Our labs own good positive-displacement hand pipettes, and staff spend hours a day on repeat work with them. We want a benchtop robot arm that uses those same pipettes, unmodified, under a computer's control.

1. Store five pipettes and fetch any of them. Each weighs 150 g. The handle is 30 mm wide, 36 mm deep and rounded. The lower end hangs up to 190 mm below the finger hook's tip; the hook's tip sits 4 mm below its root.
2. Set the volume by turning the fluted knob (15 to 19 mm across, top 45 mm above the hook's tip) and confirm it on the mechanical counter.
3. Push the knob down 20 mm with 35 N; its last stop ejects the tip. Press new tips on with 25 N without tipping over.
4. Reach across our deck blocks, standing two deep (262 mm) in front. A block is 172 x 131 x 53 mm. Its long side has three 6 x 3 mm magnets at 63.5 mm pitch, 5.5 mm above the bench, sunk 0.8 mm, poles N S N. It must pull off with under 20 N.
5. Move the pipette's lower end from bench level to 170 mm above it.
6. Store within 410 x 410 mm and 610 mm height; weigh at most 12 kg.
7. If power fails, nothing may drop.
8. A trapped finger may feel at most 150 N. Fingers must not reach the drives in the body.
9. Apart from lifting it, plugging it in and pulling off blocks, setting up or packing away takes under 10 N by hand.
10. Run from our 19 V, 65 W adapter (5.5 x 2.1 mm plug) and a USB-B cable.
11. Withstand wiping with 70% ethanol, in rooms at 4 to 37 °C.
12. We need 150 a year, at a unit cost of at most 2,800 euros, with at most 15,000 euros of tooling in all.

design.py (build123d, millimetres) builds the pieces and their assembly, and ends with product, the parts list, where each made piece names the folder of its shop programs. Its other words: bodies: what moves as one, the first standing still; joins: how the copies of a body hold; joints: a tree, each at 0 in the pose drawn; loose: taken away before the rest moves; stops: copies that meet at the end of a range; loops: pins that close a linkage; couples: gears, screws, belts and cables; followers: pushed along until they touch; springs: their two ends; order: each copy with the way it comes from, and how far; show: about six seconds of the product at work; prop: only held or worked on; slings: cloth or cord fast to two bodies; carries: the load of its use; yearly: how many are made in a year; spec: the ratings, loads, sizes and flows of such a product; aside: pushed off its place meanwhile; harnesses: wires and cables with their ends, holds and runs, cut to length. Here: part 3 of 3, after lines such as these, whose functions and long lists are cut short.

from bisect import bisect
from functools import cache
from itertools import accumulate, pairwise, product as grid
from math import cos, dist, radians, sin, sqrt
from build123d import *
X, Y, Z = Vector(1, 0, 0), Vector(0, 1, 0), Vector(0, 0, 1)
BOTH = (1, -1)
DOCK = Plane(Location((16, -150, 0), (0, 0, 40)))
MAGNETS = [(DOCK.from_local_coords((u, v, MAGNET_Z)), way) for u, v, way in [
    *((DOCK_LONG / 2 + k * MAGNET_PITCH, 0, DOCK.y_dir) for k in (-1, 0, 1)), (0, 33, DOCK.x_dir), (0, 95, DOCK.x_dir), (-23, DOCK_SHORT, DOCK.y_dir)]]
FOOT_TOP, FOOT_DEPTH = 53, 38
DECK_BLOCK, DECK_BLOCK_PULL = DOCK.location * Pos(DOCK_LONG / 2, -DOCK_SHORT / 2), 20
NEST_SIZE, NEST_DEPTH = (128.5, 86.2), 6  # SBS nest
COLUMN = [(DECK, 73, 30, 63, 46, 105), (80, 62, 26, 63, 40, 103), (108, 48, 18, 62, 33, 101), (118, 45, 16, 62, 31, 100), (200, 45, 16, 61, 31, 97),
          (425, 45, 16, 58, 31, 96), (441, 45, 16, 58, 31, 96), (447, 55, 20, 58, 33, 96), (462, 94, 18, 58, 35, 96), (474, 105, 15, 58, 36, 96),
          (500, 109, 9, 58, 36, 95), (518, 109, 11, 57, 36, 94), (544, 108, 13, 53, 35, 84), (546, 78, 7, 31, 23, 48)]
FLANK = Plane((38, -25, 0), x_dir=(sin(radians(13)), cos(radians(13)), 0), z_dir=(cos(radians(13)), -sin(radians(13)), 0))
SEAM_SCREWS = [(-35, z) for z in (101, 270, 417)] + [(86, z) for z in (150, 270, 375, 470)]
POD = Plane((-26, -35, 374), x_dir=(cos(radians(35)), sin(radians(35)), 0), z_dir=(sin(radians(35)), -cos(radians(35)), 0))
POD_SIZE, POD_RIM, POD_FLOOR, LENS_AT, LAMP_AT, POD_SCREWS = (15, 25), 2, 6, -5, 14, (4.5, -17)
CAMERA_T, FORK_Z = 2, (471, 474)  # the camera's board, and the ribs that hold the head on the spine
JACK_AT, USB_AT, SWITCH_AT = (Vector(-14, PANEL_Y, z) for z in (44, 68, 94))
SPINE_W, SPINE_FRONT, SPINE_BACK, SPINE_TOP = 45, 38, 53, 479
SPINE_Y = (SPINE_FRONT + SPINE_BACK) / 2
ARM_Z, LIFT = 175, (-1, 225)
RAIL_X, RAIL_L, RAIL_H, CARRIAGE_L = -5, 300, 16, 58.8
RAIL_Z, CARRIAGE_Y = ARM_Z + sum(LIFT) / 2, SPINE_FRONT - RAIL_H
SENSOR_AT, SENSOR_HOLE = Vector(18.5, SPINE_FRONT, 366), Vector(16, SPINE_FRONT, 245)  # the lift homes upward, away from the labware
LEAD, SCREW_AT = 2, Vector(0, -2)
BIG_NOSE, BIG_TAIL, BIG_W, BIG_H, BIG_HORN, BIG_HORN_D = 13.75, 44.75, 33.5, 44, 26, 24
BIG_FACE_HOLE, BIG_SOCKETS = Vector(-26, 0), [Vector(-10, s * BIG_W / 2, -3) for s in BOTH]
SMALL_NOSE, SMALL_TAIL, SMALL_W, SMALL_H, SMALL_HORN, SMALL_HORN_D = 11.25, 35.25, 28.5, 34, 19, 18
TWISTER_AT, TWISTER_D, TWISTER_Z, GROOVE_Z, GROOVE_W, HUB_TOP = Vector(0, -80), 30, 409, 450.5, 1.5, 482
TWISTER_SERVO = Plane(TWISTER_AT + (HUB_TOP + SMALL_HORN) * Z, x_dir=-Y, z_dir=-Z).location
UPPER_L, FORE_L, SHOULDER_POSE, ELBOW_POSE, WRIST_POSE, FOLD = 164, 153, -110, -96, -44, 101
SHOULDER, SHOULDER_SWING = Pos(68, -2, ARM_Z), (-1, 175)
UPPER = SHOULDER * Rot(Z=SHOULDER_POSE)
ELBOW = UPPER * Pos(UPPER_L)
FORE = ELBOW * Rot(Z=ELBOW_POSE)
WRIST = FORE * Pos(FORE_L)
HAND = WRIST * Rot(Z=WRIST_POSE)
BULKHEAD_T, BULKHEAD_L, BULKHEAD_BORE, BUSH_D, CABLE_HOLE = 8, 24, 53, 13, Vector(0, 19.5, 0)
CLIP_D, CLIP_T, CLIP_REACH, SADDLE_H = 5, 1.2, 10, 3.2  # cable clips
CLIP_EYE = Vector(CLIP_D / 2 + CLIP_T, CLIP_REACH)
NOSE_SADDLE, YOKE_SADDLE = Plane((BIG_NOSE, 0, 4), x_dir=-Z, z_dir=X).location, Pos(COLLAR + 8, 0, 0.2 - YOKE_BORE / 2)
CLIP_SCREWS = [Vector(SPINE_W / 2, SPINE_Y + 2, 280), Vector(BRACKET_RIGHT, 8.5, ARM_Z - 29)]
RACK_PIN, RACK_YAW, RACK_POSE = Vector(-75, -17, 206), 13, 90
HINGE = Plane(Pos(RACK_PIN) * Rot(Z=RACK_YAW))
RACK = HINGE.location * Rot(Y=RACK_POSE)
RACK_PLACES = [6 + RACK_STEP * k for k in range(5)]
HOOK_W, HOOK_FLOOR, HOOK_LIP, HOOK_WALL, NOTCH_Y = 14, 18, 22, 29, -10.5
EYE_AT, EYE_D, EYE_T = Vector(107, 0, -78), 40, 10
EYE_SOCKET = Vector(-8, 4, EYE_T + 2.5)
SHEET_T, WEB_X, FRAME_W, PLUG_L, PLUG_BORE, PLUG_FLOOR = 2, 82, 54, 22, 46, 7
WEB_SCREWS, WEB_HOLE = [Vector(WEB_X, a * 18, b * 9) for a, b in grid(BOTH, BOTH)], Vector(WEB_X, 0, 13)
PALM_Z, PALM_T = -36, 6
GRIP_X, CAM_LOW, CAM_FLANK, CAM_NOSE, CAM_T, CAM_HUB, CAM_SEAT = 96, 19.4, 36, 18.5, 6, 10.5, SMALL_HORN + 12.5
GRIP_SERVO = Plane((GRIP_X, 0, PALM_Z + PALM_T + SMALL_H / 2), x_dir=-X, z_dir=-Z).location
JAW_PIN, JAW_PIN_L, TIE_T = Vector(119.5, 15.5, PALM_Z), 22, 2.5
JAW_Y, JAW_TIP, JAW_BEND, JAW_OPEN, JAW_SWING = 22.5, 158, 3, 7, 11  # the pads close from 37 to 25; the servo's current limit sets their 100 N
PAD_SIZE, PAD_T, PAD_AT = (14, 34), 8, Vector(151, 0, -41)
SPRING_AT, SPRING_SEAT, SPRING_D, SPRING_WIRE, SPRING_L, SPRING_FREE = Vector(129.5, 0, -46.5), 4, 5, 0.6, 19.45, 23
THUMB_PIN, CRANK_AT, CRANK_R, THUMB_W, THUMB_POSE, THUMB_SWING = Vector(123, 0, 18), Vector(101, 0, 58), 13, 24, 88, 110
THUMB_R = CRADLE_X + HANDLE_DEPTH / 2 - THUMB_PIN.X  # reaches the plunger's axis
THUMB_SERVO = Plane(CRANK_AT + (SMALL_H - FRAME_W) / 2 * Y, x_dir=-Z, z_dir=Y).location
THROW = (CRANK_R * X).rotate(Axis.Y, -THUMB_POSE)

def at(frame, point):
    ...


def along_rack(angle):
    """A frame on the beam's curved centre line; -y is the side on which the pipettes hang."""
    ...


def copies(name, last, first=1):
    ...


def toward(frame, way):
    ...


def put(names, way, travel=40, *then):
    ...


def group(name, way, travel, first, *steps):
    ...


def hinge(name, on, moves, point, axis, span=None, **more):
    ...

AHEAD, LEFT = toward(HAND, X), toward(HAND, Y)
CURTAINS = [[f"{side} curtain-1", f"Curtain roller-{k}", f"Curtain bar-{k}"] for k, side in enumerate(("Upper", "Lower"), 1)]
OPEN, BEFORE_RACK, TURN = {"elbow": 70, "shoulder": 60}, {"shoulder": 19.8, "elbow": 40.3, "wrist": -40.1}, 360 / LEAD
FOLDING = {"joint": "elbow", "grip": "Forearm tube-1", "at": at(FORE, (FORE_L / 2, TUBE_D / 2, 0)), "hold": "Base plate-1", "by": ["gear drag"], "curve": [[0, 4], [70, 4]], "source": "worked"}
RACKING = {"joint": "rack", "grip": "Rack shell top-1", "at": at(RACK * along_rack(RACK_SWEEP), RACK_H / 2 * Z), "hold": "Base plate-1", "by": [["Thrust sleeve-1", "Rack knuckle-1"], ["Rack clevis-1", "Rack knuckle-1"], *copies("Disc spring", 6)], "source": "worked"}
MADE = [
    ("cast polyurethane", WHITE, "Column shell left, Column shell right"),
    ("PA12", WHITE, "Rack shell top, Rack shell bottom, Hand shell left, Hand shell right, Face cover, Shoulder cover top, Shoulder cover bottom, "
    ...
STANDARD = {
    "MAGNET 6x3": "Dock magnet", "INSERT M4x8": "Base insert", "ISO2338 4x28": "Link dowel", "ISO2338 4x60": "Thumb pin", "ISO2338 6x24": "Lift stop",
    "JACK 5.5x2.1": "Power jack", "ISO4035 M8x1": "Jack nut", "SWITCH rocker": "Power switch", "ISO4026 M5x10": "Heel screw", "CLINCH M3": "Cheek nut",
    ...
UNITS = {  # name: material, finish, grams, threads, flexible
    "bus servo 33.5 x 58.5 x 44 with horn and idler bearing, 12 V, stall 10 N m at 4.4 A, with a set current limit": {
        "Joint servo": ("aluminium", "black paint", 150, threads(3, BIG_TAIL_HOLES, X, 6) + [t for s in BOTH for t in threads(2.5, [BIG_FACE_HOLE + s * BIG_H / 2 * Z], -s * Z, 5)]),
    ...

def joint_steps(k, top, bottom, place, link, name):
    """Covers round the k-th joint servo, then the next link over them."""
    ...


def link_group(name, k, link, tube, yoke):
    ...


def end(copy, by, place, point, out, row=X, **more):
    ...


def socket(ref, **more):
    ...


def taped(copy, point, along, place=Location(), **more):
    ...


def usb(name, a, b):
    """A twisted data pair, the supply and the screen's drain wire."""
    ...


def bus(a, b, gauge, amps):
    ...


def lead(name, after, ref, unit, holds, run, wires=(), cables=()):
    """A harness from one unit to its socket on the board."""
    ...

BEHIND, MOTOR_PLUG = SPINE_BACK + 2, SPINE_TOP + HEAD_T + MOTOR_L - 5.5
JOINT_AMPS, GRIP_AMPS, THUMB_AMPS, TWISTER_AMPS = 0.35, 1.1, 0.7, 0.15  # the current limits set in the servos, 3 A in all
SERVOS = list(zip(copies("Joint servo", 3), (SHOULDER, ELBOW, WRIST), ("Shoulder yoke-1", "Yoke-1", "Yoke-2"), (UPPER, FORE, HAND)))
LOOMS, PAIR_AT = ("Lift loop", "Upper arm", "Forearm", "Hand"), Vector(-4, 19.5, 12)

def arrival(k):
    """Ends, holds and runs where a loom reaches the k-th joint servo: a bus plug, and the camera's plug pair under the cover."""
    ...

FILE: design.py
def departure(k):
    """The same where the next loom starts, and its loop across the joint."""
    servo, place, _, link = SERVOS[k]
    saddles = zip(("nose", "yoke"), copies("Cable saddle", 2 * k + 2, 2 * k + 1), (place * NOSE_SADDLE, link * YOKE_SADDLE))
    return ({"bus": end(servo, "JST EH 3", place, BIG_SOCKETS[1], -Y, after=f"Cable saddle-{2 * k + 1}", keyed="both sockets of a servo are alike"),
             "usb": end(servo, "PicoBlade 5", place, PAIR_AT, X, Z, after=f"Cable saddle-{2 * k + 1}", mates=LOOMS[k] + ".camera")},
            {name: {"by": clip, "at": at(seat, SADDLE_H * Z), "along": toward(seat, X), "after": clip} for name, clip, seat in saddles},
            [["bus", 62, at(place, (2, -24, 6)), at(place, (16, -10, 16)), "nose"], ["usb", 43, at(place, (12, 15, 15)), "nose"], ["nose", 75, at(link, (32, 0, -19)), "yoke"]])


def loom(k, start, finish, runs, wires):
    """One harness a link, so that the arm parts at every joint."""
    return {"name": LOOMS[k], "ends": start[0] | finish[0], "holds": start[1] | finish[1], "runs": start[2] + runs + finish[2], "wires": wires, "cables": usb("DECK", "usb", "camera")}


def servo_feed(k, gauge):
    return bus("bus", "servo", gauge, (3 - k) * JOINT_AMPS + GRIP_AMPS + THUMB_AMPS)


IN_COLUMN = ({"bus": socket("J4"), "usb": socket("J9", keyed="labelled, as is its socket")},
             {name: {"by": clip, "at": p + CLIP_EYE, "along": Z, "after": clip} for name, clip, p in zip(("spine", "carriage"), copies("Cable clip", 2), CLIP_SCREWS)},
             [["bus", 48, "spine"], ["usb", 66, "spine"], {"via": ["spine", 245, [26, 58, 132], [26, 38, 104], "carriage"], "cover": "braid"}])
IN_HAND = ({"grip": end("Small servo-2", "JST EH 3", HAND * GRIP_SERVO, -SMALL_H / 2 * Z, -Z, Y, after="@gripper"),
            "thumb": end("Small servo-3", "JST EH 3", HAND * THUMB_SERVO, SMALL_NOSE * X, X, Y, after="@thumb drive"),
            "camera": end("Deck camera-1", "PicoBlade 5", HAND, EYE_AT + EYE_SOCKET, -Y, after="Deck camera-1")},
           {"frame": taped("Hand frame-1", (WEB_X + SHEET_T + 2, 0, 30), Z, HAND, after="Hand frame-1"),
            "cheek": taped("Hand frame-1", (WEB_X + SHEET_T + 1.5, -21, -19), (-Z).rotate(Axis.X, -25), HAND, after="Hand frame-1")},
           [["frame", 50, at(HAND, (96, 0, 35)), "grip"], ["frame", 32, at(HAND, (94, -8, 36)), "thumb"],
            ["frame", 85, at(HAND, (86, -12, 43)), "cheek", 75, at(HAND, (86, -30, -45)), at(HAND, (94, -26, -59)), "camera"]])

HARNESSES = [
    loom(0, IN_COLUMN, arrival(0), [["carriage", 46, "side"]], servo_feed(0, 22)),
    *(loom(k, departure(k - 1), arrival(k), [["yoke", length - 67, at(place, CABLE_HOLE - (BIG_TAIL + 4) * X), "side"]], servo_feed(k, 24))
      for k, length, place in ((1, UPPER_L, ELBOW), (2, FORE_L, WRIST))),
    loom(3, departure(2), IN_HAND, [["yoke", 72, at(HAND, WEB_HOLE - 4 * X), "frame"]], bus("bus", "grip", 26, GRIP_AMPS + THUMB_AMPS) + bus("grip", "thumb", 26, THUMB_AMPS)),
    lead("Lift motor", "Board screw-1", "J5", end("Lift motor-1", "JST PH 6", Pos(SCREW_AT), (0, 21.15, MOTOR_PLUG), Y),
         {"top": taped("Spine-1", (0, BEHIND, 468), -Z)}, [60, [0, 52, 492], "top", 45],
         [("A1", "AWG24 black", 1, 1), ("A2", "AWG24 green", 1, 3), ("B1", "AWG24 red", 1, 4), ("B2", "AWG24 blue", 1, 6)]),
    lead("Twister", "Board screw-1", "J6", end("Small servo-1", "JST EH 3", TWISTER_SERVO, -SMALL_H / 2 * Z, -Z, Y),
         {"motor": taped("Lift motor-1", (23, -2, MOTOR_PLUG), Y), "top": taped("Spine-1", (14, BEHIND + 1, 468), -Z)}, [100, [16, -55, 522], "motor", 85, [16, 53, 490], "top", 50],
         [("GND", "AWG26 black", TWISTER_AMPS), ("TWISTER_12V", "AWG26 red", TWISTER_AMPS), ("BUS", "AWG26 yellow", 0.01)]),
    lead("Home sensor", "Board screw-1", "J3", end("Home sensor-1", "lead", Pos(SENSOR_AT), (0, -3.5, -7), -Z),
         {"front": taped("Spine-1", (17, SPINE_FRONT - 1.5, 285), -Z), "back": taped("Spine-1", (6, BEHIND, 270), Z)}, [76, "front", 85, SENSOR_HOLE + 7 * Y, "back", 65, [4, 76, 305]],
         [("HOME_12V", "AWG28 brown", 0.02), ("HOME_IN", "AWG28 black", 0.01), ("GND", "AWG28 blue", 0.02)]),
    lead("Counter camera", "@left shell", "J7", end("Counter camera-1", "lead", POD.location, (0, LENS_AT, -POD_FLOOR - CAMERA_T), -Z),
         {"side": taped("Spine-1", (-SPINE_W / 2 - 1.5, SPINE_Y, 410), Z, after="Board screw-1")}, [100, [-38, 10, 375], "side", 100, [-26, 62, 462]], cables=usb("DIAL", "board", "unit")),
    lead("Host", "@left shell", "J2", end("USB socket-1", "lead", Pos(USB_AT), -18 * Y, -Y),
         {"low": taped("Spine-1", (-3, BEHIND, 125), Z), "high": taped("Spine-1", (-3, BEHIND, 255), Z)}, [75, "low", 135, "high", 78], cables=usb("HOST", "board", "unit")),
    {"name": "Supply", "after": "@left shell",
     "ends": {"jack": end("Power jack-1", "solder", Pos(JACK_AT), -13 * Y, -Y, after="Jack nut-1"),
              "switch": end("Power switch-1", "solder", Pos(SWITCH_AT), -17.1 * Y, -Y, pitch=7, after="Jack nut-1"), "board": socket("J1")},
     "holds": {"low": taped("Spine-1", (-19, BEHIND + 0.5, 125), Z), "high": taped("Spine-1", (-19, BEHIND, 265), Z)},
     "runs": [["jack", 95, [-26, 58, 70], "low"], ["switch", 55, "low", 145, "high", 65, "board"]],
     "wires": [["DC", "jack.1", "switch.1", "AWG20 red", 3.42], ["VIN", "switch.2", "board.1", "AWG20 red", 3.42], ["GND", "jack.2", "board.2", "AWG20 black", 3.42]]}]

product = {
    "name": "Benchtop pipetting robot arm",
    "yearly": 150,
    "pieces": {
        **{name: {"folder": name.lower().replace(" ", "_"), "material": material, "finish": finish} for material, finish, names in MADE for name in names.split(", ")},
        **{name: {"bought": size} for size, names in STANDARD.items() for name in names.split(", ")},
        **{name: {"bought": unit, **dict(zip(("material", "finish", "grams", "threads", "flexible"), data))} for unit, parts in UNITS.items() for name, data in parts.items()},
        "Deck block": {"bought": "deck block for one microplate", "material": "ABS", "finish": "white plastic", "grams": 170, "prop": True},
        "Deck block magnet": {"bought": "MAGNET 6x3", "prop": True}},
    "bodies": {
        "column": ["Base plate-1"],
        "lead screw": ["Lead screw-1"],
        "carriage": ["Lift carriage-1", "Shoulder bracket-1", "Lift nut-1", "Joint servo-1", "Shoulder cover top-1", "Shoulder cover bottom-1", "Cable clip-2", "Clip screw-2", "Cable saddle-1",
                     "Flag spacer-1", "Flag screw-1", "Upper curtain-1", "Lower curtain-1", *copies("Curtain bar", 2), *copies("Curtain screw", 2),
                     *copies("Carriage screw", 4), *copies("Nut screw", 4), *copies("Servo screw", 4), *copies("Cover screw", 2)],
        "upper arm": ["Joint horn-1", "Shoulder yoke-1", "Upper arm tube-1", "Bulkhead-1", "Cable bush-1", "Joint servo-2", "Joint cover top-1", "Joint cover bottom-1",
                      *copies("Shoulder cap", 2), *copies("Yoke screw", 8), *copies("Servo screw", 8, 5), *copies("Cover screw", 4, 3), *copies("Cable saddle", 3, 2)],
        "forearm": ["Joint horn-2", "Yoke-1", "Forearm tube-1", "Bulkhead-2", "Cable bush-2", "Joint servo-3", "Joint cover top-2", "Joint cover bottom-2",
                    *copies("Joint cap", 2), *copies("Yoke screw", 16, 9), *copies("Servo screw", 12, 9), *copies("Cover screw", 6, 5), *copies("Cable saddle", 5, 4)],
        "hand": ["Joint horn-3", "Yoke-2", "Wrist tube-1", "Wrist plug-1", "Cable bush-3", "Hand frame-1", "Palm plate-1", "Small servo-2", "Small servo-3", "Cradle-1", "Cradle screw-1", "Thumb pin-1",
                 "Face cover-1", "Brow plate-1", "Brow block-1", "Deck camera-1", "Deck LED ring-1", "Hand shell left-1", "Hand shell right-1", "Chin screw-1",
                 "Cable saddle-6", "Jaw tie-1", *copies("Joint cap", 4, 3), *copies("Yoke screw", 24, 17),
                 *(c for name in ("Frame screw", "Palm screw", "Grip servo screw", "Thumb servo screw", "Face screw") for c in copies(name, 4)),
                 *(c for name in ("Jaw pillar", "Pillar screw", "Jaw spring", "Brow screw", "Block screw", "Hood screw", "Cheek screw", "Cheek nut") for c in copies(name, 2))],
        "grip cam": ["Small horn-2", "Grip cam-1", *copies("Cam screw", 4)],
        "left jaw": ["Jaw left-1", "Jaw pad-1"],
        "right jaw": ["Jaw right-1", "Jaw pad-2"],
        "crank": ["Small horn-3", "Thumb crank-1", "Link pin-1", *copies("Crank screw", 4)],
        "link": ["Thumb link-1"],
        "thumb": ["Thumb-1", "Link dowel-1"],
        "twister": ["Small horn-1", "Twister hub-1", "Twister sleeve-1", "Twister cone-1", *copies("Hub screw", 4)],
        "rack": ["Rack knuckle-1", "Heel screw-1", "Rack core-1", "Rack shell top-1", "Rack shell bottom-1", *copies("Core screw", 2), *copies("Rack screw", 5)],
        "deck block": ["Deck block-1", *copies("Deck block magnet", 3)]},
    "joins": [
        *([a, b, "glue"] for a, b in [
            ("Grip mat-1", "Base plate-1"), ("Camera pod-1", "Column shell left-1"), ("Twister sleeve-1", "Twister hub-1"), ("Twister cone-1", "Twister sleeve-1"),
            ("Shoulder yoke-1", "Upper arm tube-1"), ("Bulkhead-1", "Upper arm tube-1"), ("Yoke-1", "Forearm tube-1"), ("Bulkhead-2", "Forearm tube-1"),
            ("Yoke-2", "Wrist tube-1"), ("Wrist plug-1", "Wrist tube-1"), ("Jaw pad-1", "Jaw left-1"), ("Jaw pad-2", "Jaw right-1"),
            *((m, "Deck block-1") for m in copies("Deck block magnet", 3)),
            *((curtain, part) for curtain, *parts in CURTAINS for part in parts),
            *((m, "Base plate-1") for m in copies("Dock magnet", 6)), ("Thumb pin-1", "Hand frame-1"), ("Link dowel-1", "Thumb-1"), ("Deck camera-1", "Hand shell right-1"),
            *zip(copies("Cable saddle", 6), (copy for servo, _, yoke, _ in SERVOS for copy in (servo, yoke))),
            *zip(copies("Cable bush", 3), ("Bulkhead-1", "Bulkhead-2", "Wrist plug-1")), *((stop, "Spine-1") for stop in copies("Lift stop", 2)),
            *zip(copies("Base insert", 7), ["Foot housing-1"] * 3 + ["Column shell right-1"] * 2 + ["Column shell left-1"] * 2),  # cast polyurethane does not melt
            # the caps sit on transfer tape and peel off for the yoke screws
            *zip(copies("Shoulder cap", 2) + copies("Joint cap", 4), (yoke for *_, yoke, _ in SERVOS for _ in BOTH)),
            # thread lock; the other screws in metal get it too and are not listed
            ("Rack pin-1", "Rack clevis-1"), ("Heel screw-1", "Rack knuckle-1"), ("Link pin-1", "Thumb crank-1")]),
        *([nut, "Hand frame-1", "press"] for nut in copies("Cheek nut", 2)),
        ["Power switch-1", "Column shell left-1", "snap"], ["USB socket-1", "Column shell left-1", "snap"]],
    "joints": [
        hinge("lift motor", "column", "lead screw", SCREW_AT + SPINE_TOP * Z, -Z, [mm * TURN for mm in LIFT], after=OPEN),
        {"name": "lift", "type": "slide", "on": "column", "moves": "carriage", "at": [RAIL_X, CARRIAGE_Y, ARM_Z], "axis": Z, "range": LIFT},
        # the servos' ranges are angle limits set in each servo, with no stop pins
        hinge("shoulder", "carriage", "upper arm", SHOULDER.position, Z, SHOULDER_SWING, after={"elbow": 70}, holds_by=["Joint servo-1", "Joint horn-1"]),
        hinge("elbow", "upper arm", "forearm", ELBOW.position, Z, [-3, FOLD - ELBOW_POSE], holds_by=["Joint servo-2", "Joint horn-2"]),
        hinge("wrist", "forearm", "hand", WRIST.position, Z, [-FOLD - WRIST_POSE, FOLD - WRIST_POSE], after={"elbow": 70}, holds_by=["Joint servo-3", "Joint horn-3"]),
        hinge("grip", "hand", "grip cam", at(HAND, (GRIP_X, 0, PALM_Z)), Z, [0, 90], holds_by=["Small servo-2", "Small horn-2"]),
        *(hinge(name, "hand", name, at(HAND, (JAW_PIN.X, s * JAW_PIN.Y, SPRING_AT.Z)), -s * Z, [0, JAW_SWING]) for name, s in zip(("left jaw", "right jaw"), BOTH)),
        hinge("thumb drive", "hand", "crank", at(HAND, CRANK_AT), LEFT, [0, THUMB_SWING], holds_by=["Small servo-3", "Small horn-3"]),
        hinge("link", "crank", "link", at(HAND, CRANK_AT + THROW), LEFT, [-THUMB_SWING, 0]),
        hinge("thumb", "hand", "thumb", at(HAND, THUMB_PIN), LEFT, [0, THUMB_SWING]),
        hinge("twister", "column", "twister", TWISTER_AT + HUB_TOP * Z, Z),
        hinge("rack", "column", "rack", RACK_PIN, -HINGE.y_dir, [0, RACK_POSE], after={"elbow": 70}, holds_by=["Thrust sleeve-1", "Rack knuckle-1"]),
        {"name": "deck block", "type": "slide", "on": "column", "moves": "deck block", "at": MAGNETS[1][0], "axis": -DOCK.y_dir, "range": [0, DECK_BLOCK_PULL], "loose": True}],
    "stops": [*({"joint": "lift", "at": end, "between": ["Lift carriage-1", stop]} for end, stop in zip(LIFT, copies("Lift stop", 2))),
              *({"joint": "rack", "at": end, "between": ["Rack knuckle-1", "Rack clevis-1"]} for end in (0, RACK_POSE))],
    "couples": [{"follows": "lift", "drive": "lift motor", "ratio": LEAD / 360, "between": ["Lift nut-1", "Lead screw-1"]}],
    "loops": [{"between": ["link", "thumb"], "at": at(HAND, THUMB_PIN + THROW + 13.5 * Y), "axis": LEFT}],
    "followers": [{"joint": f"{side} jaw", "between": [f"Jaw {side}-1", "Grip cam-1"], "toward": -1} for side in ("left", "right")],
    "springs": [{"copy": spring, "from": ["hand", at(HAND, SPRING_AT + s * SPRING_SEAT * Y)], "to": [body, at(HAND, SPRING_AT + s * (SPRING_SEAT + SPRING_L) * Y)]}
                for spring, body, s in zip(copies("Jaw spring", 2), ("left jaw", "right jaw"), BOTH)],
    "slings": [[curtain, "column", "carriage"] for curtain, *_ in CURTAINS],  # one winds up as the other pays out
    "order": [  # the carriage is wound up to align the head and nut screws, for the clevis screws and for all that goes on the arm from below
        {"put": ["Base plate-1"]}, put("Grip mat-1", -Z), *(put(name, -way, 8) for name, (_, way) in zip(copies("Dock magnet", 6), MAGNETS)),
        put("Spine-1", Z), put(copies("Spine bolt", 2), -Z), put("Spine brace-1", Y), put("Brace bolt-1", -Z), put(copies("Brace screw", 2), -Y),
        put(["Lift rail-1", "Lift carriage-1"], -Y), {**put(copies("Rail screw", 2), -Y), "aside": {"Lift carriage-1": 100 * Z}}, put(copies("Rail screw", 8, 3), -Y),
        put([*copies("Lift stop", 2), "Home sensor-1"], -Y), put("Sensor screw-1", -Y),
        *group("shoulder", -Y, 60, ["Joint servo-1", "Joint horn-1"], put("Shoulder bracket-1", -X), put(copies("Servo screw", 4), -X, 60), put("Flag spacer-1", Y), put("Flag screw-1", Y)),
        put(copies("Carriage screw", 4), -Y, 60),
        *group("head", Z, 320, ["Head bracket-1"], put(["Small servo-1", "Small horn-1"], -Y), put(copies("Twister screw", 4), Y),
               put(["Lift motor-1", "Lead screw-1", "Lift nut-1"], Z, 340), put(copies("Motor screw", 4), -Z),
               put("Twister hub-1", -Z), put(copies("Hub screw", 4), -Z, 50), put("Twister sleeve-1", -Z), put("Twister cone-1", -Z)),
        put(copies("Head screw", 2), Z), put(["Nut screw-1", "Nut screw-4"], Z, 20, X), put(copies("Nut screw", 3, 2), Z, 20, -X),
        put("Rack stay-1", -X), put(copies("Stay screw", 2), -X),
        put(copies("Board spacer", 4), Y), put("Control board-1", Y), put(copies("Board screw", 4), Y),
        put(copies("Cable clip", 2), X, 12, Y), put(copies("Clip screw", 2), X, 20, Y),
        *(put(f"Curtain {part}-{k}", s * Z, 20, X) for k, s in enumerate(BOTH, 1) for part in ("bar", "screw")),
        *group("left shell", -X, 100, ["Column shell left-1"], put(copies("Base insert", 7, 6), -Z),
               *group("pod", -Y, 60, ["Camera pod-1"], put(["Counter camera-1", "Counter LED-1"], -POD.z_dir), put(copies("Camera screw", 2), -POD.z_dir)),
               put(["Power jack-1", "USB socket-1", "Power switch-1"], Y), put("Jack nut-1", -Y, 20)),
        put(copies("Base screw", 7, 6), -Z), put("Rack clevis-1", -HINGE.x_dir, 60), put(copies("Clevis screw", 2), X, 24, -Z, X),
        *group("right shell", X, 100, ["Column shell right-1"], put(copies("Base insert", 5, 4), -Z),
               *(put(unit, -X, 60) for *unit, _ in CURTAINS), put(copies("Roller screw", 4), -FLANK.z_dir, 60)),
        put(copies("Base screw", 5, 4), -Z), put(copies("Column screw", len(SEAM_SCREWS)), X, 80),
        *group("foot", -Y, 80, ["Foot housing-1"], put(copies("Base insert", 3), -Z)), put(copies("Base screw", 3), -Z),
        *group("rack", -HINGE.x_dir, 40, ["Rack knuckle-1"], put("Heel screw-1", -HINGE.y_dir), put("Rack core-1", toward(RACK, Z)), put(copies("Core screw", 2), toward(RACK, Z)),
               put("Rack shell top-1", toward(RACK, Z)), put("Rack shell bottom-1", toward(RACK, -Z)), put(copies("Rack screw", 5), toward(RACK, -Z))),
        *group("rack pin", HINGE.y_dir, 40, ["Rack pin-1"], *(put(name, -HINGE.y_dir) for name in (*copies("Disc spring", 6)[::-1], "Thrust sleeve-1"))),
        link_group("upper arm", 2, UPPER, "Upper arm tube-1", "Shoulder yoke-1"),
        *joint_steps(1, "Shoulder cover top-1", "Shoulder cover bottom-1", SHOULDER, UPPER, "upper arm"),
        link_group("forearm", 3, FORE, "Forearm tube-1", "Yoke-1"),
        *joint_steps(2, "Joint cover top-1", "Joint cover bottom-1", ELBOW, FORE, "forearm"),
        {"group": "hand", "steps": [
            {"put": ["Yoke-2"]}, put("Cable saddle-6", AHEAD), put("Wrist tube-1", AHEAD), put("Wrist plug-1", AHEAD), put("Cable bush-3", AHEAD),
            *group("frame", AHEAD, 40, ["Hand frame-1"], put("Cheek nut-1", -LEFT, 10), put("Cheek nut-2", LEFT, 10)), put(copies("Frame screw", 4), AHEAD, 60),
            *group("gripper", AHEAD, 70, ["Palm plate-1"], put(["Small servo-2", "Small horn-2"], Z), put(copies("Grip servo screw", 4), -Z),
                   put("Grip cam-1", -Z), put(copies("Cam screw", 4), -Z), put("Cradle-1", AHEAD), put("Cradle screw-1", -Z),
                   put("Jaw spring-1", LEFT), put("Jaw spring-2", -LEFT),
                   *group("left jaw", LEFT, 30, ["Jaw left-1"], put("Jaw pad-1", -LEFT)), *group("right jaw", -LEFT, 30, ["Jaw right-1"], put("Jaw pad-2", LEFT)),
                   put(copies("Jaw pillar", 2), -Z), put("Jaw tie-1", -Z), put(copies("Pillar screw", 2), -Z)),
            put(copies("Palm screw", 2), LEFT), put(copies("Palm screw", 4, 3), -LEFT),
            *group("thumb drive", AHEAD, 60, ["Small servo-3", "Small horn-3"], put("Thumb crank-1", LEFT), put(copies("Crank screw", 4), LEFT),
                   *group("thumb", LEFT, 50, ["Thumb-1"], put("Link dowel-1", LEFT), put("Thumb link-1", LEFT)), put("Link pin-1", LEFT),
                   put("Brow plate-1", Z), put(copies("Brow screw", 2), Z), put("Brow block-1", AHEAD), put(copies("Block screw", 2), AHEAD)),
            put(copies("Thumb servo screw", 4), -LEFT), put("Face cover-1", AHEAD), put("Thumb pin-1", LEFT, 70),
            put(copies("Face screw", 2), LEFT), put(copies("Face screw", 4, 3), -LEFT),
            *group("right cheek", -LEFT, 70, ["Hand shell right-1"], put(["Deck camera-1", "Deck LED ring-1"], LEFT)), put("Hand shell left-1", LEFT, 50),
            put([*copies("Hood screw", 2), "Cheek screw-2"], -LEFT, 50), put("Cheek screw-1", LEFT), put("Chin screw-1", -Z)]},
        *joint_steps(3, "Joint cover top-2", "Joint cover bottom-2", WRIST, HAND, "hand"),
        put(["Shoulder cap-1", "Joint cap-1", "Joint cap-3"], Z, 10), put(["Shoulder cap-2", "Joint cap-2", "Joint cap-4"], -Z, 6),
        *group("deck block", -DOCK.y_dir, DECK_BLOCK_PULL, ["Deck block-1"], put(copies("Deck block magnet", 3), DOCK.y_dir, 8))],
    "harnesses": HARNESSES,
    "show": [
        {"move": {"elbow": 70, "shoulder": 20, "lift motor": 44 * TURN}, "seconds": 0.5}, {"move": {"rack": RACK_POSE}, "seconds": 0.6},
        {"move": BEFORE_RACK, "seconds": 0.4}, {"move": {"shoulder": 15.8, "elbow": 30.1, "wrist": -25.9}, "seconds": 0.3}, {"move": {"grip": 55}, "seconds": 0.3},
        {"move": {"lift motor": 49 * TURN}, "seconds": 0.2}, {"move": BEFORE_RACK, "seconds": 0.3},  # lifts the middle pipette over its lip
        {"move": {"shoulder": 60, "elbow": 30, "wrist": -56, "lift motor": 100 * TURN}, "seconds": 0.4},
        {"move": {"shoulder": 70.1, "elbow": -2.5, "lift motor": 150 * TURN}, "seconds": 0.5}, {"move": {"lift motor": 209 * TURN}, "seconds": 0.3},
        {"light": True, "seconds": 0.2}, {"move": {"twister": 720, "lift motor": 211 * TURN}, "seconds": 0.6}, {"move": {"lift motor": 150 * TURN}, "seconds": 0.3},  # sets its volume
        {"move": {"shoulder": 95, "elbow": 60, "wrist": 10, "lift motor": 100 * TURN}, "seconds": 0.7},
        {"move": {"thumb drive": 93}, "seconds": 0.3}, {"move": {"thumb drive": 60}, "seconds": 0.3},  # draws the liquid up
        {"move": {"thumb drive": THUMB_SWING}, "seconds": 0.3}, {"move": {"thumb drive": 0}, "seconds": 0.2}],  # dispenses, and presses on to eject the tip
    "carries": [{"on": copies("Jaw pad", 2), "newtons": 1.5}],
    "spec": {
        "size": [None, None, COLUMN[-1][0]], "grams": 10900, "volts": 19, "watts": 65, "meets": ["ethanol"], "range_c": [4, 37],
        "work": [{"drive": "lift motor", "by": "motor", "out": "lift", "travel": LIFT[1] - LIFT[0], "newtons": 40, "rated": 130},
                 {"drive": "thumb drive", "by": "motor", "out": "thumb", "travel": THUMB_SWING, "newtons": 40 * THUMB_R, "rated": 4000},
                 {"drive": "grip", "by": "motor", "out": "left jaw", "travel": 10.5, "newtons": 100 * (PAD_AT.X - JAW_PIN.X), "rated": 4000}],
        "loads": [{"on": "Rack shell top-1", "newtons": 6, "at": at(RACK, along_rack(RACK_PLACES[2]).position)}, {"joint": "thumb drive", "newton_metres": 40 * THUMB_R / 1000},
                  {"on": "Palm plate-1", "newtons": 25, "way": Z, "at": at(HAND, PAD_AT)}],  # pressing a tip on
        "acts": [
            {"act": "unfold the arm", "from": 0, "to": 70, **FOLDING}, {"act": "lower the rack", "from": 0, "to": RACK_POSE, "curve": [[0, 3], [45, 1.8], [RACK_POSE, 1.5]], **RACKING},
            *({"act": act, "mate": mate, "grip": grip, "at": point, "hold": "Base plate-1", "by": by, "curve": curve, "source": "worked"} for act, mate, grip, point, by, curve in [
                ("hang a pipette", "hand pipette", "Rack shell top-1", at(RACK * along_rack(RACK_PLACES[2]), HOOK_FLOOR * Z), ["weight"], [[0, 1], [20, 1]]),
                ("plug in", "barrel plug", "Power jack-1", JACK_AT, ["contact springs"], [[0, 0], [3, 12], [9, 8]])]),
            {"act": "pull off a deck block", "joint": "deck block", "from": 0, "to": DECK_BLOCK_PULL, "grip": "Deck block-1", "hold": "Base plate-1",
             "at": at(DECK_BLOCK, (0, -NEST_SIZE[1] / 2, FOOT_TOP - NEST_DEPTH / 2)), "by": copies("Dock magnet", 3) + copies("Deck block magnet", 3),
             "curve": [[0, 15.7], [1, 8.9], [2, 5.5], [4, 2.5], [10, 0.8], [DECK_BLOCK_PULL, 0.5]], "source": "worked"},
            {"act": "raise the rack", "from": RACK_POSE, "to": 0, "curve": [[RACK_POSE, 5.1], [45, 4.8], [0, 3.6]], **RACKING}, {"act": "fold the arm", "from": 70, "to": 0, **FOLDING}]},
}
